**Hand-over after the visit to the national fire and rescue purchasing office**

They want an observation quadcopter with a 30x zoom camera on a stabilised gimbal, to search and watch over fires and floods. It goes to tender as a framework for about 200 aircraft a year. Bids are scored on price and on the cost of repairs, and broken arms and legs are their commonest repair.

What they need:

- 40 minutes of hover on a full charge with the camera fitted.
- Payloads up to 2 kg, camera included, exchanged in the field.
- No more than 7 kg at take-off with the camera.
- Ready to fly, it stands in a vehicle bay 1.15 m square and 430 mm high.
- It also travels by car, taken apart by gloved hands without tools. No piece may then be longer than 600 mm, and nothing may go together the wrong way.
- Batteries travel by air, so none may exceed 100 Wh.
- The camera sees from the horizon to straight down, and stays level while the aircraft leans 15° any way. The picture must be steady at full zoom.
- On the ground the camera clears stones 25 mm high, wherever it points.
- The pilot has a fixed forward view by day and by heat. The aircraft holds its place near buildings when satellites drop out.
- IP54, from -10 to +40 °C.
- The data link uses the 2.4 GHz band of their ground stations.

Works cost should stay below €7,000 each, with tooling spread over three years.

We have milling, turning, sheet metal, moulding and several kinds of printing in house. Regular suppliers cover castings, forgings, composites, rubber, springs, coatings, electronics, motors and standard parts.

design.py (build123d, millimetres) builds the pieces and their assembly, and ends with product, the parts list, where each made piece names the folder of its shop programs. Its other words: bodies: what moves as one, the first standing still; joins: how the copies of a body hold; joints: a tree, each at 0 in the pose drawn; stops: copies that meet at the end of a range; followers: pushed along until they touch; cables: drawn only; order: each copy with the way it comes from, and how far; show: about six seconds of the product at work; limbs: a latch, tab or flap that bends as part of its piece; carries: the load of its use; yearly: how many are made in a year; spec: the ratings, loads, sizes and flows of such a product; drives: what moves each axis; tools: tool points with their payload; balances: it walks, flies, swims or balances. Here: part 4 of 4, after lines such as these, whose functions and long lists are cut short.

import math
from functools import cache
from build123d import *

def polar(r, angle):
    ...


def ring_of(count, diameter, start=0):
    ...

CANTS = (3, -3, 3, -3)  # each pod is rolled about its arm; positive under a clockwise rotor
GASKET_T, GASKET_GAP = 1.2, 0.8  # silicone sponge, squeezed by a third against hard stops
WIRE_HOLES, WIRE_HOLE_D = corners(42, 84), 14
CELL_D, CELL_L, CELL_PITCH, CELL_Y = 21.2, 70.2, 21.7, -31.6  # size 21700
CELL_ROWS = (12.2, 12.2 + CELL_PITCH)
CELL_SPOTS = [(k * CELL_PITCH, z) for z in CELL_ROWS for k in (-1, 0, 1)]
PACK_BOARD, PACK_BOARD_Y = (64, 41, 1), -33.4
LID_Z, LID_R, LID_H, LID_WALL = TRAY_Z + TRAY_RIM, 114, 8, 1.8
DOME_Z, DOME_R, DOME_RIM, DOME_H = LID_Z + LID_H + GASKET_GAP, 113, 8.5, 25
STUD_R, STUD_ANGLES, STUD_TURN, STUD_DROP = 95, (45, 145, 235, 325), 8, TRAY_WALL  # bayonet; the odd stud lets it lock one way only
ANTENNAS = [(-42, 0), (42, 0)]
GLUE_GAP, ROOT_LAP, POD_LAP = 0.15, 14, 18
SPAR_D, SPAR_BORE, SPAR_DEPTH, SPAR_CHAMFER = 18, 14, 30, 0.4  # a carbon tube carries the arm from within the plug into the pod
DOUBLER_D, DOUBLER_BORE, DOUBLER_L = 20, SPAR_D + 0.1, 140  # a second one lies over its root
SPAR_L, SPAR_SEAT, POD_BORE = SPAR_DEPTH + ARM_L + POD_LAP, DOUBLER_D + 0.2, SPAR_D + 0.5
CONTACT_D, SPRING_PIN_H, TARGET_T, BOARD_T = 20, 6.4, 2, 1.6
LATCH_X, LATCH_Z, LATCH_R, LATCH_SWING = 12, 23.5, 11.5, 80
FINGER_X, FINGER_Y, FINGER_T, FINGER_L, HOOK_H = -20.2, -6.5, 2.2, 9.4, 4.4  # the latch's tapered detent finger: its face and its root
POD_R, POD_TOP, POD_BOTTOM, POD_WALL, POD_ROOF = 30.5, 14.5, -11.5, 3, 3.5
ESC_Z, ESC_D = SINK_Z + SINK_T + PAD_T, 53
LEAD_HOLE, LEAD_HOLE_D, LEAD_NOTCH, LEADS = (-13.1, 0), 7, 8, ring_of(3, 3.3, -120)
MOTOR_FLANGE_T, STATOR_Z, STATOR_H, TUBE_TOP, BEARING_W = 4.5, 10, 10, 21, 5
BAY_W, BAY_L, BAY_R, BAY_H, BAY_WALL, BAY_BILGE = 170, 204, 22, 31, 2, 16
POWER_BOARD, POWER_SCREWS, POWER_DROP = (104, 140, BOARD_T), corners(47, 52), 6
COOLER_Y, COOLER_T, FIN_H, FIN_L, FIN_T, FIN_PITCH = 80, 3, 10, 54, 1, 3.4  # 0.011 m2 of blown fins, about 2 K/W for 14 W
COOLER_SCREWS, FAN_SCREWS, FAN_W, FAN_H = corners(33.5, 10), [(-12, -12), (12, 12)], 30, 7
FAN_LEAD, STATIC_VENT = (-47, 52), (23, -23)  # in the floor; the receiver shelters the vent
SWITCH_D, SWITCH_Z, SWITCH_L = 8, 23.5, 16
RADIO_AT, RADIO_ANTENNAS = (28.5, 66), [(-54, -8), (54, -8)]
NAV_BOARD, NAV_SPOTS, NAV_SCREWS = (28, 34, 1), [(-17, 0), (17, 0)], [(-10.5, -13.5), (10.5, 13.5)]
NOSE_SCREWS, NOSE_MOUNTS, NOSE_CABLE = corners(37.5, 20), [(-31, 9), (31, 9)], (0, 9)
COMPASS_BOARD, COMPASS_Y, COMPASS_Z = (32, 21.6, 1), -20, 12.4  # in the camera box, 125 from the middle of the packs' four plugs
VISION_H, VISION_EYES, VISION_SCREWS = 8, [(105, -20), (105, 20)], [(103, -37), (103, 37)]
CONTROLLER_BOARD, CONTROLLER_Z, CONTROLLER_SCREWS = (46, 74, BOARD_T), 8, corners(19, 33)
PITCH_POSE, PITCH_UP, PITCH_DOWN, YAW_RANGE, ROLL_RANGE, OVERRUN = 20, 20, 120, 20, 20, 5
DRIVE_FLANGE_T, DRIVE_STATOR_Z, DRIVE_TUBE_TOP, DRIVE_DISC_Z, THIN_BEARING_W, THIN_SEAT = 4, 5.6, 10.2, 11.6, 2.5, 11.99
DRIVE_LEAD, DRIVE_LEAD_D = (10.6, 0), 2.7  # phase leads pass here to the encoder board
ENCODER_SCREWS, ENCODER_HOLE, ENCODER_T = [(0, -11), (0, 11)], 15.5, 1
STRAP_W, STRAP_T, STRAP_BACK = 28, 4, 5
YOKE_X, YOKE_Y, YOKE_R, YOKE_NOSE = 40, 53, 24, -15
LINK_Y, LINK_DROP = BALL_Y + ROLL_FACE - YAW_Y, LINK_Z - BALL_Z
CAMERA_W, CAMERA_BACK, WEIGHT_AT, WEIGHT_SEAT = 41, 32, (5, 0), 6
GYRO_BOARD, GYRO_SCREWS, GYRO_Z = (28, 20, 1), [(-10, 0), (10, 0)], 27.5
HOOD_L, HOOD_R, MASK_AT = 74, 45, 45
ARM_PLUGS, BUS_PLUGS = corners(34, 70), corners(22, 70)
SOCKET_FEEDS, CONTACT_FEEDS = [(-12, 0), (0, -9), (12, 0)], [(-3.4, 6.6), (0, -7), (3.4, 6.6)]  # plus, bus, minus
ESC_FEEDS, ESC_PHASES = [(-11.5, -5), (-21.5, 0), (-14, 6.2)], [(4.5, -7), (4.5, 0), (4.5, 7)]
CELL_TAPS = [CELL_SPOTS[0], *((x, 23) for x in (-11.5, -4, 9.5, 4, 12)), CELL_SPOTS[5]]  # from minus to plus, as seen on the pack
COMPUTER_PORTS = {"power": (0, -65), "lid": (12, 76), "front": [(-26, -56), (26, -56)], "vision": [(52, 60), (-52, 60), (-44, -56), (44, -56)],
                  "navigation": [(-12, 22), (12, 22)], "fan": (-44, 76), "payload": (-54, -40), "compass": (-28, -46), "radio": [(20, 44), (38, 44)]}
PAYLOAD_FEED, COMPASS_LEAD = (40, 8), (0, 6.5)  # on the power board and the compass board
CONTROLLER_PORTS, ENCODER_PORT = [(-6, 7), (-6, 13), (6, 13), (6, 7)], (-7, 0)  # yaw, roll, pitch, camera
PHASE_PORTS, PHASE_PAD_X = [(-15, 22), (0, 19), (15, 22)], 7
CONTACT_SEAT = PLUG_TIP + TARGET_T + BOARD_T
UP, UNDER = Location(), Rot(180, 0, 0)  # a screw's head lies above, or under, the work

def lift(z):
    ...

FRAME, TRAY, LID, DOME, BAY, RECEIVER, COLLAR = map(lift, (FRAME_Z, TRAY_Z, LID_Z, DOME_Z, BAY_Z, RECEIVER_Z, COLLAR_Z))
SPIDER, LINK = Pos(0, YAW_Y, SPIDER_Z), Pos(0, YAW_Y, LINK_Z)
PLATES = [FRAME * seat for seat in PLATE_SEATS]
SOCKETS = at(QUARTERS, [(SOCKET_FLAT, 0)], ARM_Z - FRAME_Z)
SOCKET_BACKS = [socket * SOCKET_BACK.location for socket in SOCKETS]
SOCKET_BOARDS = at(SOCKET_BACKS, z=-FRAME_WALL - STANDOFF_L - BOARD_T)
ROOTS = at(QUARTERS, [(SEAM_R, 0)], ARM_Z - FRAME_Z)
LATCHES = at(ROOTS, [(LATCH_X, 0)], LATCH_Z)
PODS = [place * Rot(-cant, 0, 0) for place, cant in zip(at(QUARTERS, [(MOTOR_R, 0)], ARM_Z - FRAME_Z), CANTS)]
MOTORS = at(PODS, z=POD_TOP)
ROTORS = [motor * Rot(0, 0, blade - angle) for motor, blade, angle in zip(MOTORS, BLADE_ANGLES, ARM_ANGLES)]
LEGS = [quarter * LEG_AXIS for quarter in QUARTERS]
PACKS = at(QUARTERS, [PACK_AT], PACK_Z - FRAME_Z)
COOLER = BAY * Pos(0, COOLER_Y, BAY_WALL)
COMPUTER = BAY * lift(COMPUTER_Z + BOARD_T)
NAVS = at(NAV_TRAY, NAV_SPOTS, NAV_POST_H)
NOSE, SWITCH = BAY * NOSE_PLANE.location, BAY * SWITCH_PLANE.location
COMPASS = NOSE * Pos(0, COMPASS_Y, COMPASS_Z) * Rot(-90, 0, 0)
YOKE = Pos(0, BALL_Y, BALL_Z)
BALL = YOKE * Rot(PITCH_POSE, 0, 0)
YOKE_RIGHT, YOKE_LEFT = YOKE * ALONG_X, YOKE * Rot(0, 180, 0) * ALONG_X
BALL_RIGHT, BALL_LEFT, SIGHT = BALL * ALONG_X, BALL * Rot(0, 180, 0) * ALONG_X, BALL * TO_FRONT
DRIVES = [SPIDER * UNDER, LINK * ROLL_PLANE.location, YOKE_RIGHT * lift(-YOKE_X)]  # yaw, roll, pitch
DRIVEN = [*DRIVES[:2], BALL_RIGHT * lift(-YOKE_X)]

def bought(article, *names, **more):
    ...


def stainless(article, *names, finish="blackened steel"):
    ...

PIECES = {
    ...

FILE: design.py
    **bought("INSERT M3x5", "Plate insert", "Socket insert", "Leg socket insert"),
    # every machine screw comes with an all-round nylon patch that locks and seals its thread
    **stainless("ISO4762 M2x4", "Encoder screw", "Gyro screw", "Payload socket screw"),
    **stainless("ISO4762 M2x5", "Shell screw"),
    **stainless("ISO4762 M2x6", "Collar screw", "Camera screw"),
    **stainless("ISO4762 M2x20", "Fan screw"),
    **stainless("ISO7380 M2.5x5", "Heat sink screw"),
    **stainless("ISO7380 M2.5x6", "Power screw", "Computer screw", "Yaw cover screw", "Roll cover screw", "Side cover screw", "Cradle screw", "Idler hub screw"),
    **stainless("ISO7380 M2.5x8", "Drive screw", "Yaw link screw", "Yoke screw", "Camera box screw"),
    **stainless("ISO7380 M2.5x10", "Dome screw", "Pod screw"),
    **stainless("ISO7380 M2.5x20", "Housing screw"),
    **stainless("ISO7380 M3x6", "Plate screw", finish="stainless steel"),
    **stainless("ISO7380 M3x6", "Socket board screw", "Deck screw"),
    **stainless("ISO7380 M3x8", "Tray screw", "Socket screw", "Leg socket screw", "Motor screw", "Pitch stop pin"),
    **stainless("ISO7380 M3x10", "Trim weight screw"),
    **stainless("ISO7380 M3x12", "Propeller screw", "Receiver screw"),
    **stainless("ISO7380 M3x16", "Idler screw"),
    **stainless("TAPPING 2.2x6.5", "Navigation screw", "Bezel screw", finish="stainless steel"),
    **stainless("TAPPING 2.9x6.5", "Stud screw"),
    **stainless("TAPPING 2.9x9.5", "Vision pod screw"),
}


# ================================================================ copies, points and directions
def some(name, count=1, lot=0):
    """The names of one lot of copies: lot 0 belongs to the first arm, pack or gimbal motor."""
    return [f"{name}-{lot * count + k + 1}" for k in range(count)]


def each(*names, lot=0):
    return [f"{name}-{lot + 1}" for name in names]


def spot(place, x=0, y=0, z=0):
    return [round(v, 4) for v in (place * Pos(x, y, z)).position]


def way(place, x=0, y=0, z=1):
    return [round(v, 6) for v in ((place * Pos(x, y, z)).position - place.position).normalized()]


FOUR, AXES = range(4), ("yaw", "roll", "pitch")
OUTWARD, INWARD, ABOVE, BELOW, BEHIND, AHEAD = (1, 0, 0), (-1, 0, 0), (0, 0, 1), (0, 0, -1), (0, 1, 0), (0, -1, 0)
GIMBAL_STATORS, GIMBAL_ROTORS, GIMBAL_MAGNETS = ([f"Yaw {part}-1", *some(f"Drive {part}", 2)] for part in ("stator", "rotor", "magnets"))


def drive_fixed(k):
    return [GIMBAL_STATORS[k], *each("Drive base", "Lead sleeve", "Encoder board", lot=k), *some("Drive screw", 4, k), *some("Thin bearing outer", 2, k), *some("Encoder screw", 2, k)]


def drive_moving(k):
    return [GIMBAL_ROTORS[k], GIMBAL_MAGNETS[k], *each("Shaft bush", "Drive wave washer", "Drive clip", "Encoder magnet", lot=k), *some("Thin bearing inner", 2, k)]


PROPELLERS = ["Propeller CW-1", "Propeller CCW-1", "Propeller CW-2", "Propeller CCW-2"]
BODIES = {
    "airframe": ["Frame-1"],
    **{f"rotor {k + 1}": [*each("Motor bell", "Motor shaft", "Flux ring", "Motor magnets", "Motor wave washer", "Motor shim", "Motor clip", "Propeller washer", lot=k),
                          PROPELLERS[k], *some("Motor bearing inner", 2, k), *some("Propeller screw", 2, k)] for k in FOUR},
    **{f"latch {k + 1}": some("Latch", 1, k) for k in FOUR},
    "yaw link": [*each("Yaw link", "Yaw cover", "Roll cover"), *drive_moving(0), *drive_fixed(1), *some("Yaw link screw", 4), *some("Yaw cover screw", 2),
                 *some("Roll stop pin", 2), *some("Roll cover screw", 2)],
    "yoke": [*each("Yoke", "Pitch cover", "Idler cover", "Vent filter", "Roll weight", "Pitch stop pin"), *drive_moving(1), *drive_fixed(2), *some("Yoke screw", 4),
             *some("Side cover screw", 4), "Thin bearing outer-7"],
    "camera": [*each("Cradle", "Idler hub", "Idler pin", "Idler screw", "Zoom camera", "Gyro board", "Left shell", "Right shell", "Hood", "Lens mask", "Lens seal", "Hood rim"),
               *drive_moving(2), *some("Cradle screw", 4), *some("Idler hub screw", 4), *some("Camera screw", 2), *some("Gyro screw", 2), *some("Shell screw", 4),
               *each("Trim weight", "Trim weight screw"), "Thin bearing inner-7"],
}


# ================================================================ joins
def joined(copies, to, how):
    return [[copy, to, how] for copy in copies]


def pack_links(k):
    """Three links at the back of each pack, and two at its front."""
    return [*some("Cell link", 3, k), *some("Cell link", 2, 6 + k)]


def corner_joins(k):
    n = k + 1
    cells = some("Cell", 6, k)
    return [
        *joined([*some("Socket insert", 4, k), f"Catch pin-{n}"], f"Arm socket-{n}", "press"),
        [f"Arm socket-{n}", "Frame-1", "glue"],  # screws hold it; the bond is a bead of sealant round its sleeve
        [f"Port seal-{n}", "Frame-1", "glue"],
        [f"Vision gasket-{n}", f"Vision camera-{n}", "glue"],
        [f"Spring pin block-{n}", f"Socket board-{n}", "solder"],
        *joined(some("Leg socket insert", 3, k), f"Leg socket-{n}", "press"),
        [f"Leg ferrule-{n}", f"Leg socket-{n}", "glue"],
        *joined(each("Leg plug", "Foot", lot=k), f"Leg-{n}", "glue"),
        [f"Leg socket-{n}", f"Leg plug-{n}", "snap"],
        *joined(each("Root plug", "Motor pod", "Latch base", lot=k), f"Arm tube-{n}", "glue"),
        *joined(each("Spar doubler", "Arm tube", "Motor pod", lot=k), f"Arm spar-{n}", "glue"),  # toughened epoxy on abraded faces; it also coats the cut ends
        [f"Spar doubler-{n}", f"Root plug-{n}", "glue"],
        *joined(each("Root pin", "Latch base pin", lot=k), f"Arm tube-{n}", "press"),  # driven while the glue is wet, which seals them
        [f"Pod pin-{n}", f"Arm spar-{n}", "press"],
        [f"Key pin-{n}", f"Root plug-{n}", "press"],
        [f"Blanking pin-{n}", f"Arm socket-{n}", "glue"],
        [f"Contact target-{n}", f"Contact board-{n}", "solder"],
        [f"Contact board-{n}", f"Root plug-{n}", "glue"],
        [f"Latch insert-{n}", f"Latch base-{n}", "press"],
        *joined(some("Pod insert", 3, k), f"Motor pod-{n}", "press"),
        [f"Lead grommet-{n}", f"Motor pod-{n}", "snap"],
        *joined(some("Lamp window", 2, k), f"Pod cover-{n}", "glue"),
        [f"Motor stator-{n}", f"Motor base-{n}", "glue"],
        *joined(some("Motor bearing outer", 2, k), f"Motor base-{n}", "press"),  # every outer ring has a light fit and retaining compound
        [f"Motor bell-{n}", f"Motor shaft-{n}", "press"],
        *joined(some("Motor bearing inner", 2, k), f"Motor shaft-{n}", "glue"),  # removable retaining compound, cured under preload; shim and clip take the thrust
        *joined(each("Motor bell", "Motor magnets", lot=k), f"Flux ring-{n}", "glue"),
        *([link, cells[c], "weld"] for link, pair in zip(pack_links(k), ((0, 3), (1, 4), (2, 5), (1, 2), (3, 4))) for c in pair),
        *([ring, cell, "glue"] for ring, cell in zip(some("Insulating ring", 6, k), cells)),
        *([spacer, other, "glue"] for spacer, link in zip(some("Board spacer", 2, k), pack_links(k)[3:]) for other in (link, f"Battery board-{n}")),
        [f"Battery socket-{n}", f"Battery board-{n}", "solder"],
        *joined(cells[:3], f"Battery case-{n}", "glue"),  # the whole block is bedded in silicone
        [f"Battery lid-{n}", f"Battery case-{n}", "weld"],  # ultrasonic; the ridge that melts is not drawn
        [f"Pack vent-{n}", f"Battery lid-{n}", "glue"],
        [f"Pull ribbon-{n}", f"Battery case-{n}", "glue"],
    ]


def drive_joins(k):
    n = k + 1
    return [*joined([GIMBAL_STATORS[k], f"Lead sleeve-{n}"], f"Drive base-{n}", "glue"),
            *joined(some("Thin bearing outer", 2, k), f"Drive base-{n}", "press"), [f"Shaft bush-{n}", GIMBAL_ROTORS[k], "press"],
            *joined([GIMBAL_MAGNETS[k], f"Encoder magnet-{n}", *some("Thin bearing inner", 2, k)], GIMBAL_ROTORS[k], "glue")]  # the rings are bonded under preload


JOINS = [
    *joined([*some("Plate insert", 16), *some("Tray insert", 4), *some("Deck insert", 4)], "Frame-1", "press"),
    *(join for k in FOUR for join in corner_joins(k)),
    *joined(each("Tray contact", "Lid seal"), "Battery tray-1", "glue"),
    ["Tray seal-1", "Frame-1", "glue"],
    ["Deck gasket-1", "Bay deck-1", "glue"],
    ["Payload gasket-1", "Payload socket-1", "glue"],
    *joined(some("Dome insert", 4), "Lid base-1", "press"),
    *joined(each("Lid pad", "Lid contact", "Ground plane"), "Lid base-1", "glue"),
    *joined(some("Satellite antenna", 2), "Ground plane-1", "glue"),
    ["Lid base-1", "Battery tray-1", "snap"],  # a bayonet: the lid turns 8 degrees past its detents and lifts off; it is not listed as a joint
    ["Beacon-1", "Dome-1", "glue"],
    *joined([*some("Power insert", 4), *some("Housing insert", 10)], "Bay deck-1", "press"),
    *joined(some("Battery plug", 4), "Power board-1", "solder"),
    *joined([*some("Computer insert", 4), *some("Receiver insert", 4), *some("Camera box insert", 2)], "Lower housing-1", "press"),
    *joined([*some("Radio antenna", 2), *each("Sink gasket", "Static vent")], "Lower housing-1", "glue"),
    *joined(each("Camera grommet", "Fan grommet"), "Lower housing-1", "snap"),
    ["Compass board-1", "Camera box-1", "glue"],  # coated, and bedded in silicone with its lead
    *joined(each("Module pad", "Radio pad"), "Heat sink-1", "glue"),  # by their own tack
    *joined(each("Radio", "Vision module"), "Computer board-1", "solder"),  # the module plugs into a soldered socket
    *joined(some("Navigation pad", 4), "Computer board-1", "glue"),
    *joined(some("Navigation pad", 4), "Navigation tray-1", "glue"),
    *joined(some("Payload pin", 2), "Payload receiver-1", "press"),
    *joined(some("Collar insert", 8), "Payload collar-1", "press"),
    ["Payload plug-1", "Gimbal controller-1", "solder"],
    ["Plug gasket-1", "Gimbal controller-1", "glue"],
    ["Collar gasket-1", "Payload collar-1", "glue"],
    ["Payload collar-1", "Payload receiver-1", "snap"],
    ["Gimbal boot-1", "Damper plate-1", "glue"],
    ["Gimbal boot-1", "Payload collar-1", "snap"],
    *joined(some("Damper", 4), "Payload collar-1", "snap"),
    *joined(some("Damper", 4), "Damper plate-1", "snap"),
    *([*each("Drop pin", other, lot=k), how] for k in FOUR for other, how in (("Damper", "press"), ("Drop cap", "snap"))),
    *(join for k in range(3) for join in drive_joins(k)),
    ["Yaw stop pin-1", "Damper plate-1", "press"],
    *joined(some("Roll stop pin", 2), "Yaw link-1", "press"),
    ["Thin bearing outer-7", "Yoke-1", "press"],
    ["Roll weight-1", "Idler cover-1", "glue"],
    ["Vent filter-1", "Pitch cover-1", "glue"],
    *joined(each("Lens mask", "Hood rim"), "Hood-1", "glue"),
    ["Lens seal-1", "Lens mask-1", "glue"],
]


# ================================================================ order of assembly
def fit(copies, place=UP, side=ABOVE, travel=25):
    return {"put": [copies] if isinstance(copies, str) else copies, "from": way(place, *side), "travel": travel}


def group(name, first, *steps):
    return {"group": name, "steps": [{"put": [first] if isinstance(first, str) else first}, *steps]}


def bearing(kind, number):
    return [f"{kind} bearing outer-{number}", f"{kind} bearing inner-{number}"]


def corner_steps(k):
    n, back = k + 1, SOCKET_BACKS[k]
    return [
        group(f"socket {n}", f"Arm socket-{n}", fit(some("Socket insert", 4, k), back, BELOW), fit(f"Catch pin-{n}"), fit(f"Blanking pin-{n}", SOCKETS[k], OUTWARD)),
        fit(f"@socket {n}", SOCKETS[k], OUTWARD),
        fit([*some("Socket screw", 2, k), *some("Socket standoff", 2, k)], back, BELOW),
        group(f"leg socket {n}", f"Leg socket-{n}", fit(some("Leg socket insert", 3, k)), fit(f"Leg ferrule-{n}", LEGS[k], BELOW, 30)),
        fit(f"@leg socket {n}", UP, BELOW),
        fit(some("Leg socket screw", 3, k), travel=60),
        group(f"socket board {n}", f"Socket board-{n}", fit(f"Spring pin block-{n}", back)),
        fit(f"@socket board {n}", back, BELOW),
        fit(some("Socket board screw", 2, k), back, BELOW),
        fit([*some("Plate insert", 4, k), f"Port seal-{n}"], PLATES[k]),
        fit(f"Cover plate-{n}", PLATES[k]),
        fit(some("Plate screw", 4, k), PLATES[k]),
    ]


def arm_steps(k):
    n, pod, root = k + 1, PODS[k], ROOTS[k]
    return [
        group(f"leg {n}", f"Leg-{n}", fit(f"Leg plug-{n}", LEGS[k]), fit(f"Foot-{n}", LEGS[k], BELOW, 35)),
        fit(f"@leg {n}", LEGS[k], BELOW, 35),
        group(f"bell {n}", f"Motor bell-{n}", fit(f"Motor shaft-{n}", pod, BELOW), fit(f"Flux ring-{n}", pod, BELOW, 35), fit(f"Motor magnets-{n}", pod, BELOW, 35)),
        group(f"motor {n}", f"Motor base-{n}", fit(bearing("Motor", 2 * n - 1), pod, BELOW), fit(bearing("Motor", 2 * n), pod), fit(f"Motor stator-{n}", pod),
              fit(f"Motor wave washer-{n}", pod), fit(f"@bell {n}", pod, ABOVE, 35), fit(f"Motor shim-{n}", pod, BELOW), fit(f"Motor clip-{n}", ROTORS[k], INWARD)),
        group(f"pod cover {n}", f"Pod cover-{n}", fit(some("Lamp window", 2, k), pod, BELOW), fit(f"Pod seal-{n}", pod)),
        group(f"spar {n}", f"Arm spar-{n}", fit(f"Spar doubler-{n}", root, INWARD, DOUBLER_L + 10)),
        group(f"plug {n}", f"Root plug-{n}", fit(f"Key pin-{n}", root, INWARD), fit(f"@spar {n}", root, OUTWARD, SPAR_DEPTH + ROOT_LAP + 10)),
        group(f"contact board {n}", f"Contact board-{n}", fit(f"Contact target-{n}", root, INWARD)),
        group(f"arm {n}", f"Arm tube-{n}", fit(f"@plug {n}", root, INWARD, SPAR_L), fit(f"Root pin-{n}", UP, BELOW), fit(f"Motor pod-{n}", root, OUTWARD, 35), fit(f"Pod pin-{n}", pod),
              fit(f"Latch base-{n}"), fit(each("Latch base pin", "Latch insert", lot=k)), fit(f"@contact board {n}", root, INWARD),
              fit(f"Arm seal-{n}", root, INWARD, 50), fit([*some("Pod insert", 3, k), f"Lead grommet-{n}"], pod, BELOW, 35), fit(f"@motor {n}", pod),
              fit(some("Motor screw", 4, k), pod, BELOW, 45), fit(f"Speed controller-{n}", pod, BELOW), fit(f"Controller pad-{n}", pod, BELOW),
              fit(f"@pod cover {n}", pod, BELOW), fit(some("Pod screw", 3, k), pod, BELOW), fit(PROPELLERS[k], pod), fit(f"Propeller washer-{n}", pod),
              fit(some("Propeller screw", 2, k), pod)),
        fit(f"@arm {n}", root, OUTWARD, 55),
        fit(f"Latch-{n}"), fit(f"Latch wave washer-{n}"), fit(f"Latch screw-{n}"),  # it comes on the arm, swung open, and is shut here
    ]


def pack_steps(k):
    """The leads are soldered from the board's open face, and the wired block then goes into its case."""
    n, pack, links, rings, (first, *cells) = k + 1, PACKS[k], pack_links(k), some("Insulating ring", 6, k), some("Cell", 6, k)
    return [
        group(f"battery board {n}", f"Battery board-{n}", fit(f"Battery socket-{n}", pack, AHEAD)),
        group(f"cells {n}", first, *map(fit, cells), fit(rings[::2], pack, BEHIND), fit(rings[1::2], pack, AHEAD), fit(links[:3], pack, BEHIND), fit(links[3:], pack, AHEAD),
              fit(some("Board spacer", 2, k), pack, AHEAD), fit(f"@battery board {n}", pack, AHEAD)),
        group(f"pack {n}", f"Battery case-{n}", fit(f"@cells {n}", travel=55), fit(f"Battery lid-{n}"), fit(f"Pack vent-{n}"), fit(f"Pull ribbon-{n}", pack, AHEAD, 45)),
        fit(f"@pack {n}", travel=60),
    ]


def drive_steps(k):
    n, drive = k + 1, DRIVEN[k]
    return [
        group(f"{AXES[k]} rotor", GIMBAL_ROTORS[k], fit(GIMBAL_MAGNETS[k], drive, BELOW), fit(f"Shaft bush-{n}", drive)),
        group(f"{AXES[k]} motor", f"Drive base-{n}", fit(bearing("Thin", 2 * n - 1), drive, BELOW), fit(bearing("Thin", 2 * n), drive), fit(GIMBAL_STATORS[k], drive),
              fit(f"@{AXES[k]} rotor", drive), fit(f"Drive wave washer-{n}", drive, BELOW), fit(f"Drive clip-{n}", drive, INWARD, 30), fit(f"Encoder magnet-{n}", drive, BELOW)),
    ]


def drive_mounting(k):
    return [fit(copies, DRIVES[k], BELOW) for copies in (some("Drive screw", 4, k), some("Lead sleeve", 1, k), some("Encoder board", 1, k), some("Encoder screw", 2, k))]


ORDER = [
    {"put": ["Frame-1"]},
    fit(some("Tray insert", 4), travel=45), fit(some("Deck insert", 4), UP, BELOW),
    *(step for k in FOUR for step in corner_steps(k)),
    *(step for k in (0, 1) for step in (group(f"vision pod {k + 1}", f"Vision pod-{k + 1}", fit(some("Vision camera", 2, k)), fit(some("Vision gasket", 2, k))),
                                        fit(f"@vision pod {k + 1}", UP, BELOW), fit(some("Vision pod screw", 2, k), travel=60))),
    group("tray", "Battery tray-1", fit("Tray contact-1"), fit("Lid seal-1")),
    fit("Tray seal-1"), fit("@tray", travel=55), fit(some("Tray screw", 4), travel=45),
    group("deck", "Bay deck-1", fit([*some("Power insert", 4), *some("Housing insert", 10)], UP, BELOW), fit("Deck gasket-1")),
    fit("@deck", UP, BELOW, 40), fit(some("Deck screw", 4), UP, BELOW),
    group("power", "Power board-1", fit(some("Battery plug", 4))),
    fit("@power", UP, BELOW, 40), fit(some("Power screw", 4), UP, BELOW),
    group("computer", "Computer board-1", fit(each("Vision module", "Radio"), UP, BELOW), fit(some("Navigation pad", 4)), fit("Navigation tray-1"),
          fit(some("Navigation board", 2)), fit(some("Navigation screw", 4))),
    group("receiver", "Payload receiver-1", fit(some("Payload pin", 2), UP, BELOW), fit("Payload socket-1"), fit(some("Payload socket screw", 2)), fit("Payload gasket-1")),
    group("bay", "Lower housing-1", fit(some("Computer insert", 4)), fit(some("Receiver insert", 4), UP, BELOW), fit(some("Radio antenna", 2), travel=40),
          fit([*some("Camera box insert", 2), "Camera grommet-1"], NOSE),
          fit("Camera box-1", NOSE), fit(some("Camera box screw", 2), NOSE, ABOVE, 35), fit(each("Compass board", "Daylight camera", "Thermal camera"), NOSE), fit("Camera bezel-1", NOSE),
          fit(some("Bezel screw", 4), NOSE), fit("Sink gasket-1", travel=35), fit("Heat sink-1", travel=45), fit(some("Heat sink screw", 4), UP, BELOW),
          fit(each("Fan grommet", "Static vent"), travel=35), fit("Fan-1", UP, BELOW),
          fit(some("Fan screw", 2), UP, BELOW), fit("@receiver", UP, BELOW), fit(some("Receiver screw", 4), UP, BELOW), fit(each("Module pad", "Radio pad"), travel=35),
          fit("@computer", travel=35), fit(some("Computer screw", 4)), fit("Main switch-1", SWITCH), fit("Switch nut-1", SWITCH, BELOW, 20), fit("Bay gasket-1")),
    fit("@bay", UP, BELOW, 40), fit(some("Housing screw", 10), UP, BELOW, 45),
    *(step for k in FOUR for step in arm_steps(k)),
    *(step for k in FOUR for step in pack_steps(k)),
    group("lid", "Lid base-1", fit(some("Dome insert", 4)), fit(each("Lid contact", "Ground plane")), fit(some("Satellite antenna", 2)), fit("Lid gasket-1"),
          fit("Dome-1"), fit("Beacon-1"), fit(some("Dome screw", 4)), fit(["Lid pad-1", *some("Stud washer", 4)], UP, BELOW), fit(some("Stud screw", 4), UP, BELOW)),
    {**fit("@lid", travel=12), "turn": {"at": spot(LID), "axis": ABOVE, "angle": STUD_TURN}},
    *(step for k in range(3) for step in drive_steps(k)),
    group("hood", "Hood-1", fit("Lens mask-1", SIGHT, ABOVE, 40), fit("Lens seal-1", SIGHT, BELOW), fit("Hood rim-1", SIGHT)),
    group("ball", "Cradle-1", fit("@pitch motor", BALL_LEFT), fit(some("Cradle screw", 4), BALL_RIGHT, ABOVE, 15), fit("Idler hub-1", BALL_RIGHT),
          fit(some("Idler hub screw", 4), BALL_RIGHT), fit("Zoom camera-1", SIGHT, ABOVE, 60), fit(some("Camera screw", 2), BALL, BELOW), fit("Gyro board-1", BALL),
          fit(some("Gyro screw", 2), BALL), fit("Trim weight-1", SIGHT, BELOW), fit("Trim weight screw-1", SIGHT, BELOW),
          fit("@hood", SIGHT, ABOVE, 40), fit("Left shell-1", BALL_LEFT, ABOVE, 55), fit("Right shell-1", BALL_RIGHT, ABOVE, 55),
          fit(some("Shell screw", 2), BALL_LEFT), fit(some("Shell screw", 2, 1), BALL_RIGHT)),
    group("pitch cover", "Pitch cover-1", fit("Vent filter-1", YOKE_RIGHT)),
    group("idler cover", "Idler cover-1", fit("Roll weight-1", YOKE_LEFT)),
    group("head", "Yoke-1", fit("@roll motor", UP, BEHIND), fit(some("Yoke screw", 4), UP, AHEAD), fit(bearing("Thin", 7), YOKE_RIGHT), fit("@ball", UP, AHEAD, 80),
          *drive_mounting(2), fit(each("Idler pin", "Pitch stop pin"), YOKE_RIGHT), fit("Idler screw-1", YOKE_RIGHT), fit("@pitch cover", YOKE_LEFT, ABOVE, 40),
          fit("@idler cover", YOKE_RIGHT, ABOVE, 40), fit(some("Side cover screw", 2), YOKE_LEFT), fit(some("Side cover screw", 2, 1), YOKE_RIGHT)),
    group("gimbal", "Damper plate-1", fit("Yaw stop pin-1", UP, BELOW), fit("@yaw motor", UP, BELOW), *drive_mounting(0),
          fit([*some("Damper", 4), "Gimbal boot-1"]), fit("Payload collar-1"), fit(some("Drop pin", 4)), fit(some("Drop cap", 4), UP, BELOW), fit("Yaw link-1", UP, BELOW),
          fit(some("Yaw link screw", 4), UP, BELOW), fit("Yaw cover-1", UP, BELOW, 115), fit(some("Yaw cover screw", 2), UP, BELOW),
          fit(some("Roll stop pin", 2), UP, AHEAD), fit("@head", UP, AHEAD, 40), *drive_mounting(1), fit("Roll cover-1", UP, BEHIND),
          fit(some("Roll cover screw", 2), UP, BEHIND), fit(some("Collar insert", 8)), fit("Gimbal controller-1"),
          fit("Payload plug-1"), fit(each("Plug gasket", "Collar gasket")), fit("Collar lid-1"), fit(some("Collar screw", 8))),
    fit("@gimbal", UP, BELOW),
]


# ================================================================ wiring
RED, DARK, SIGNAL = "red rubber", "black rubber", "#7a7d82 rubber"
ARM_WIRES = [(2.4, RED, -1), (1.8, SIGNAL, 0), (2.4, DARK, 1)]  # plus, bus and enable, minus; the 16 AWG silicone leads rise 45 K at 25 A
VISION_LOOP = [(76, 43, 0, -1), (62, 30, -1, 0), (47, 43, 0, 1)]  # place and heading of each vision lead's service loop


def cable(d, finish, *points):
    """Each point: body, place, point and heading in that place."""
    return {"d": d, "finish": finish, "through": [[body, spot(place, *point), way(place, *heading)] for body, place, point, heading in points]}


def twin(*points):
    """A supply lead with its signals, and the return beside it."""
    return [cable(1, finish, *((body, place, (x + step, y, z), heading) for body, place, (x, y, z), heading in points)) for step, finish in ((-0.6, RED), (0.6, DARK))]


def fixed(place, point, heading):
    return "airframe", place, point, heading

def corner_cables(k):
    (x, y), (plug_x, plug_y), pod, motor, pack = WIRE_HOLES[k], ARM_PLUGS[k], PODS[k], MOTORS[k], PACKS[k]
    minus, *taps, plus = CELL_TAPS
    sx, sy, hand = math.copysign(1, x), math.copysign(1, y), math.copysign(1, x * y)
    eye_x, eye_y = VISION_EYES[1]
    return [
        *(cable(d, finish, fixed(FRAME, (plug_x + 2.5 * side * sy if side else BUS_PLUGS[k][0], plug_y, -10), (0, sy, 0)), fixed(FRAME, (x + 3 * side * sy, y, 0), ABOVE),
                fixed(SOCKETS[k], (-30, 20 * hand + 4 * side, -10), (0.2, -hand, 0.8)), fixed(SOCKET_BOARDS[k], (*feed, 0), ABOVE))
          for (d, finish, side), feed in zip(ARM_WIRES, SOCKET_FEEDS)),
        *(cable(d, finish, fixed(ROOTS[k], (CONTACT_SEAT, *start), OUTWARD), fixed(ROOTS[k], (8 - SPAR_DEPTH, *(0.4 * v for v in start)), OUTWARD),
                fixed(ROOTS[k], (60, 3 * side, 0), OUTWARD),
                fixed(pod, (-30, 3 * side, 0), OUTWARD), fixed(pod, (*feed, ESC_Z + BOARD_T), BELOW)) for (d, finish, side), start, feed in zip(ARM_WIRES, CONTACT_FEEDS, ESC_FEEDS)),
        *(cable(2.4, DARK, fixed(pod, (*pad, ESC_Z + BOARD_T), ABOVE), fixed(motor, (LEAD_HOLE[0] + u, v, -POD_ROOF - 1), ABOVE), fixed(motor, (LEAD_HOLE[0] + u, v, STATOR_Z - 2.5), ABOVE))
          for pad, (u, v) in zip(ESC_PHASES, LEADS)),
        cable(1.4, SIGNAL, fixed(FRAME, (sx * eye_x, sy * eye_y, -GASKET_GAP), ABOVE), fixed(FRAME, (sx * 96, sy * 32, 11), (-sx, sy, 0)), fixed(FRAME, (sx * 56, sy * 72, 11), (-sx, sy, 0)),
              fixed(FRAME, (x + 2 * sx, y - 4 * sy, 0), BELOW), fixed(FRAME, (x + 10 * sx, y - 14 * sy, -16), (sx, -sy, -0.2)),
              *(fixed(COMPUTER, (sx * u, sy * v, 12), (sx * du, sy * dv, 0)) for u, v, du, dv in VISION_LOOP), fixed(COMPUTER, (*COMPUTER_PORTS["vision"][k], 0), BELOW)),
        *(cable(1.8, finish, fixed(pack, (u, CELL_Y, z), AHEAD), fixed(pack, (u, PACK_BOARD_Y, z), AHEAD)) for finish, (u, z) in ((DARK, minus), (RED, plus))),
        *(cable(1, SIGNAL, fixed(pack, (link + math.copysign(5, u - link), CELL_Y + CELL_L, z), AHEAD), fixed(pack, (u, PACK_BOARD_Y, z), AHEAD))
          for (link, _), (u, z) in zip(CELL_SPOTS, taps[::2])),
        *(cable(1, SIGNAL, fixed(pack, (u, CELL_Y - 0.7, row + math.copysign(5, z - row)), (0, 0, z - row)), fixed(pack, (u, PACK_BOARD_Y + 0.5, z), (0, 0, z - row)))
          for row, (u, z) in zip(CELL_ROWS[::-1], taps[1::2])),
    ]


def gimbal_cables():
    """Three bundles share the hollow shafts: the roll motor's, the pitch motor's and the camera's."""
    roll, back = DRIVES[1], LINK_Y + STRAP_T + 1.3

    def encoder(k, heading):
        return ("airframe", "yaw link", "yoke")[k], DRIVES[k], (*ENCODER_PORT, -STRAP_T - ENCODER_T - 0.8), heading

    def down_the_link(k, x):
        return [fixed(COLLAR, (*CONTROLLER_PORTS[k], CONTROLLER_Z), BELOW), fixed(SPIDER, (x, 0, 5), BELOW), ("yaw link", LINK, (x, -1, 2.4), BELOW), ("yaw link", LINK, (x, 3.4, -2), BEHIND),
                ("yaw link", LINK, (x, back - 7, -2), BEHIND), ("yaw link", LINK, (x, back, -9), BELOW), ("yaw link", roll, (x, 22, -STRAP_T - 1.3), AHEAD)]

    def round_the_yoke(z):
        bend, (u, v) = YOKE_Y + STRAP_BACK - YOKE_R - STRAP_T, polar(YOKE_R + STRAP_T + 1.2, 135)
        return [("yaw link", roll, (z, 4.4, -9), AHEAD), ("yaw link", roll, (z, 0, -4.6), ABOVE), ("yoke", YOKE, (1, YOKE_Y + 7.4, z), AHEAD), ("yoke", YOKE, (-3.4, YOKE_Y + 3, z), INWARD),
                ("yoke", YOKE, (-22, YOKE_Y + 3.4, z), INWARD), ("yoke", YOKE, (YOKE_R - YOKE_X + u, bend + v, z), (-1, -1, 0)),
                ("yoke", YOKE, (-YOKE_X - STRAP_T - 1.2, bend, z), AHEAD), ("yoke", YOKE, (-YOKE_X - STRAP_T - 1.2, 21, z), AHEAD)]

    return [
        cable(1.2, SIGNAL, fixed(COLLAR, (*CONTROLLER_PORTS[0], CONTROLLER_Z), BELOW), encoder(0, ABOVE)),
        cable(1.2, SIGNAL, *down_the_link(1, -1.25), encoder(1, AHEAD)),
        cable(1.2, SIGNAL, *down_the_link(2, 0), *round_the_yoke(-0.7), ("yoke", YOKE, (-YOKE_X - 6.5, 2, -5), AHEAD), encoder(2, (-1, 1, 0))),
        cable(1.2, DARK, *down_the_link(3, 1.25), *round_the_yoke(0.7), ("yoke", YOKE, (-YOKE_X - 8.6, 4.4, 0), AHEAD), ("yoke", YOKE, (-YOKE_X - 4.2, 0, 0), OUTWARD),
              ("camera", BALL, (-CAMERA_W / 2, 0, 0), OUTWARD)),
        *twin(("camera", BALL, (0, 20, 26.6), AHEAD), ("camera", BALL, (0, 8, GYRO_Z + 1.6), AHEAD)),
        *(cable(0.8, RED, (body, drive, (PHASE_PAD_X, 4 * v, -STRAP_T - ENCODER_T - 0.4), (1, 0, -0.3)),
                *((body, drive, (DRIVE_LEAD[0] + u, v, z), ABOVE) for z in (-STRAP_T, DRIVE_STATOR_Z - 1.1)))
          for body, drive in zip(("airframe", "yaw link", "yoke"), DRIVES) for u, v in ring_of(3, 1)),
    ]


def bay_cables():
    """Leads from the floor come round the computer board's edge to plugs on its top, with slack to lift it.
    Those between frame and lower housing lie in loops, so that the housing can hang 50 lower while they are plugged."""
    ports, (feed_x, feed_y) = COMPUTER_PORTS, PAYLOAD_FEED

    def nose_grommet(angle):
        x, y = polar(0.72, angle)
        return [fixed(NOSE, (x, NOSE_CABLE[1] + y, z), ABOVE) for z in (-4, 1.5)]

    return [
        cable(2.6, RED, fixed(FRAME, (0, -POWER_BOARD[1] / 2, -10), AHEAD), fixed(FRAME, (3, -86, -14), (0.8, -1, -0.4)), fixed(FRAME, (26, -94, -16), (1, 0.5, 0.7)),
              fixed(FRAME, (29, -83, -8), (-0.7, 1, 0.6)), fixed(FRAME, (8, -76, -14), (-0.8, -0.4, -1)), fixed(COMPUTER, (*ports["power"], 2), BEHIND)),
        *(cable(1.2, RED, fixed(SWITCH, (u, 0, -SWITCH_L - 3), BELOW), fixed(COMPUTER, (-12, 73 - u, 9), INWARD), fixed(COMPUTER, (-26 - u, 84, 11), BEHIND),
                fixed(COMPUTER, (-13, 94 + u, 17), OUTWARD), fixed(FRAME, (u / 2, POWER_BOARD[1] / 2, -10), AHEAD)) for u in (-1.5, 1.5)),
        cable(2, SIGNAL, fixed(BAY, (-4, 0, -GASKET_GAP), ABOVE), fixed(BAY, (-12, -5, 7.5), (-1, -0.7, 0)), fixed(BAY, (-62, -40, 8), INWARD), fixed(BAY, (-71, -40, 18), ABOVE),
              fixed(BAY, (-62, -40, 30), OUTWARD), fixed(COMPUTER, (*ports["payload"], 0), BELOW)),
        *(cable(1.8, finish, fixed(BAY, (4, y, -GASKET_GAP), ABOVE), fixed(BAY, (12, y, 7.5), OUTWARD), fixed(BAY, (62, y - feed_y, 8), OUTWARD), fixed(BAY, (69, y - feed_y, 14.5), ABOVE),
                fixed(BAY, (69, 3, 24 - y), BEHIND), fixed(BAY, (56, 22, 23 - y), INWARD), fixed(BAY, (feed_x + 1, 5, 22 - y), AHEAD),
                fixed(FRAME, (feed_x, -y - feed_y, -POWER_DROP - BOARD_T), ABOVE)) for y, finish in ((-1, RED), (1, DARK))),
        *twin(fixed(COMPUTER, (*ports["lid"], 0), ABOVE), fixed(COMPUTER, (12, 68, 9), AHEAD), fixed(COMPUTER, (12, 46, 6), AHEAD), fixed(COMPUTER, (12, 41, 11), ABOVE),
              fixed(COMPUTER, (12, 46, 16), BEHIND), fixed(FRAME, (12, 71, -14), BEHIND), fixed(FRAME, (*ports["lid"], -9), ABOVE), fixed(FRAME, (12, 70, -4), AHEAD), fixed(FRAME, (0, 8, -4), AHEAD),
              fixed(FRAME, (0, 0, 4), ABOVE), fixed(LID, (0, 0, -3.5), ABOVE)),
        *(lead for side in (-1, 1) for lead in twin(*(fixed(LID * Rot(0, 0, 90 * side), (0, y, LID_H + 1.2), BEHIND) for y in (6.4, ANTENNAS[1][0] - 15)))),
        *twin(fixed(LID, (0, 0, LID_H + 1.5), (0, 1, 0.6)), fixed(DOME, (0, 16, 10), ABOVE), fixed(DOME, (0, 0, DOME_H - 4), (0, -1, 0.6))),
        *(lead for port, nav in zip(ports["navigation"], NAVS) for lead in twin(fixed(COMPUTER, (*port, 0), ABOVE), fixed(nav, (0, 15, NAV_BOARD[2] + 1), AHEAD))),
        *(cable(1.2, SIGNAL, fixed(COMPUTER, (*port, 0), ABOVE), *nose_grommet(90 - 60 * side), fixed(NOSE, (7 * side, 4, 9), (side, -0.5, 1.5)))
          for side, port in zip((-1, 1), ports["front"])),
        cable(1.2, SIGNAL, fixed(COMPUTER, (*ports["compass"], 0), ABOVE), *nose_grommet(270), fixed(NOSE, (0, 3, 6), AHEAD), fixed(COMPASS, (*COMPASS_LEAD, COMPASS_BOARD[2]), BELOW)),
        *(cable(1.1, DARK, fixed(COMPUTER, (*port, 1.5), (side, 0, 0)), fixed(COMPUTER, (58 * side, 30, 5), (side, -0.4, 0)), fixed(COMPUTER, (67 * side, 26, -3), BELOW),
                fixed(BAY, (u, v + 22, BAY_WALL + 2), (-0.5 * side, -1, 0))) for side, port, (u, v) in zip((-1, 1), ports["radio"], RADIO_ANTENNAS)),
        cable(1.2, RED, fixed(COMPUTER, (*ports["fan"], 0), ABOVE), fixed(BAY, (-42, 82, 24), BEHIND), fixed(BAY, (-40, 88, 16), BELOW), fixed(BAY, (-42, 81, 10), (-0.3, -1, 0)),
              fixed(BAY, (-47, 58, 9), AHEAD), fixed(BAY, (*FAN_LEAD, BAY_WALL + 1), BELOW), fixed(BAY, (*FAN_LEAD, -1.5), BELOW), fixed(BAY, (-38, 59, -9), (1, 0.6, -0.3)),
              fixed(COOLER, (-FAN_W / 2, -8, -FIN_H - 2), OUTWARD)),
    ]


def hinge(name, on, moves, place, **more):
    return {"name": name, "type": "hinge", "on": on, "moves": moves, "at": spot(place), "axis": way(place), **more}


def spin(turns):
    return {f"rotor {k + 1}": -math.copysign(360 * turns, CANTS[k]) for k in FOUR}


product = {
    "name": "Observation quadcopter with zoom camera gimbal",
    "yearly": 200,
    "pieces": PIECES,
    "bodies": BODIES,
    "joins": JOINS,
    # Arms, legs, packs, lid and payload come off by hand, and the main switch has a button; none of these is listed as a joint
    "joints": [
        *(hinge(f"rotor {k + 1}", "airframe", f"rotor {k + 1}", MOTORS[k] * lift(TUBE_TOP / 2)) for k in FOUR),
        hinge("yaw", "airframe", "yaw link", SPIDER, range=[-YAW_RANGE, YAW_RANGE]),
        hinge("roll", "yaw link", "yoke", DRIVES[1], range=[-ROLL_RANGE, ROLL_RANGE]),
        hinge("pitch", "yoke", "camera", YOKE_RIGHT, range=[-PITCH_UP - PITCH_POSE, PITCH_DOWN - PITCH_POSE]),
        *(hinge(f"latch {k + 1}", "airframe", f"latch {k + 1}", LATCHES[k], range=[0, LATCH_SWING], holds_by=each("Latch wave washer", "Latch", lot=k)) for k in FOUR),
    ],
    "limbs": [{"name": f"detent {k + 1}", "of": f"Latch-{k + 1}", "box": [[FINGER_X - 0.9, FINGER_Y + 0.1, -HOOK_H - 0.3], [FINGER_X + 3, FINGER_Y + FINGER_L + 1, 0]],
               "at": spot(LATCHES[k], FINGER_X + FINGER_T / 2, FINGER_Y), "axis": BELOW, "range": [0, 4.1]} for k in FOUR],
    "followers": [{"joint": f"detent {k + 1}", "between": each("Latch", "Catch pin", lot=k), "toward": -1} for k in FOUR],
    # The gimbal's ranges are its controller's; its stop pins stand about 5 degrees beyond them and are not listed
    "stops": [{"joint": f"latch {k + 1}", "at": angle, "between": each("Latch", other, lot=k)} for k in FOUR for angle, other in ((0, "Catch pin"), (LATCH_SWING, "Latch base"))],
    "drives": [
        *({"joint": f"rotor {k + 1}", "by": each("Motor stator", "Motor magnets", lot=k), "rated": 0.45, "peak": 0.83, "speed": 28800, "brake": False} for k in FOUR),
        *({"joint": axis, "by": [GIMBAL_STATORS[k], GIMBAL_MAGNETS[k]], "rated": rated, "peak": peak, "speed": speed, "brake": False}
          for k, (axis, rated, peak, speed) in enumerate(zip(AXES, (0.14, 0.08, 0.08), (0.22, 0.125, 0.125), (130, 120, 130)))),
    ],
    "tools": [{"on": "Payload receiver-1", "at": spot(RECEIVER), "payload_kg": 2}, {"on": "Zoom camera-1", "at": spot(SIGHT, z=MASK_AT), "payload_kg": 0}],
    "balances": True,
    # Rails: 21.6 V, 100 A peak, from four 6-cell packs (each with fuse, protection switch and thermistor) through ideal diodes on the power board;
    #   12 V, 5 A, for the payload, and 5 V, 5 A, from the power board's converters; 3.3 V from a regulator on each board, and the computer board's feeds
    #   the vision cameras and the compass board.
    # Main switch: its two leads to the power board close the packs' ON line; while it is open, each pack keeps its protection switch off.
    # Rotor motors: a sensorless speed controller in each pod, fed by a 16 AWG pair through the socket's 25 A fuse and spring pins; three phase leads each.
    #   Its shunt limits each pulse to 25 A; above 26 V it lets the rotor coast, as the packs take no current back; a resistor in each socket's line tells it its corner.
    #   Its leads are soldered while it lies outside the pod; their 40 mm of slack, which coils above it, is not drawn
    # Stop: the computer board's enable line runs with the bus to every speed controller, and all gate drivers are off while it is low. There are no brakes.
    # Gimbal motors: three bridges on the gimbal controller (12 V, 1.5 A peak each, by a pair of their own from the power board); one bundle for each axis carries its phases and encoder lines
    #   to its encoder board. Each bundle forks into two plugs at either end and is drawn as one lead
    # Zoom camera and gyro: a micro-coaxial bundle through the three hollow shafts, and on to the computer board through the payload plug.
    #   The payload has a CAN bus of its own.
    # Fan, beacon, satellite antennas, navigation and compass boards, front and vision cameras: a multicore lead each to the computer board; radio antennas: coaxial leads.
    # The small plugs at the ends of the leads are not drawn
    "cables": [*(wire for k in FOUR for wire in corner_cables(k)), *bay_cables(), *gimbal_cables()],
    "order": ORDER,
    "show": [
        {"move": {**spin(3), "yaw": 20, "pitch": -35}, "seconds": 1.5, "steady": True},
        {"move": {**spin(6), "yaw": -20, "roll": 18, "pitch": 20}, "seconds": 1.5, "steady": True},
        {"move": {**spin(9), "yaw": 0, "roll": -18, "pitch": 85}, "seconds": 1.5, "steady": True},
        {"move": {**spin(12), "yaw": 0, "roll": 0, "pitch": 0}, "seconds": 1.5, "steady": True},
    ],
    "carries": [{"on": ["Payload receiver-1"], "newtons": 20}],
    "spec": {"grams": 5670, "size": [None, None, 385], "volts": 21.6, "watts": 585, "run_hours": 0.67, "ip": 54},
}
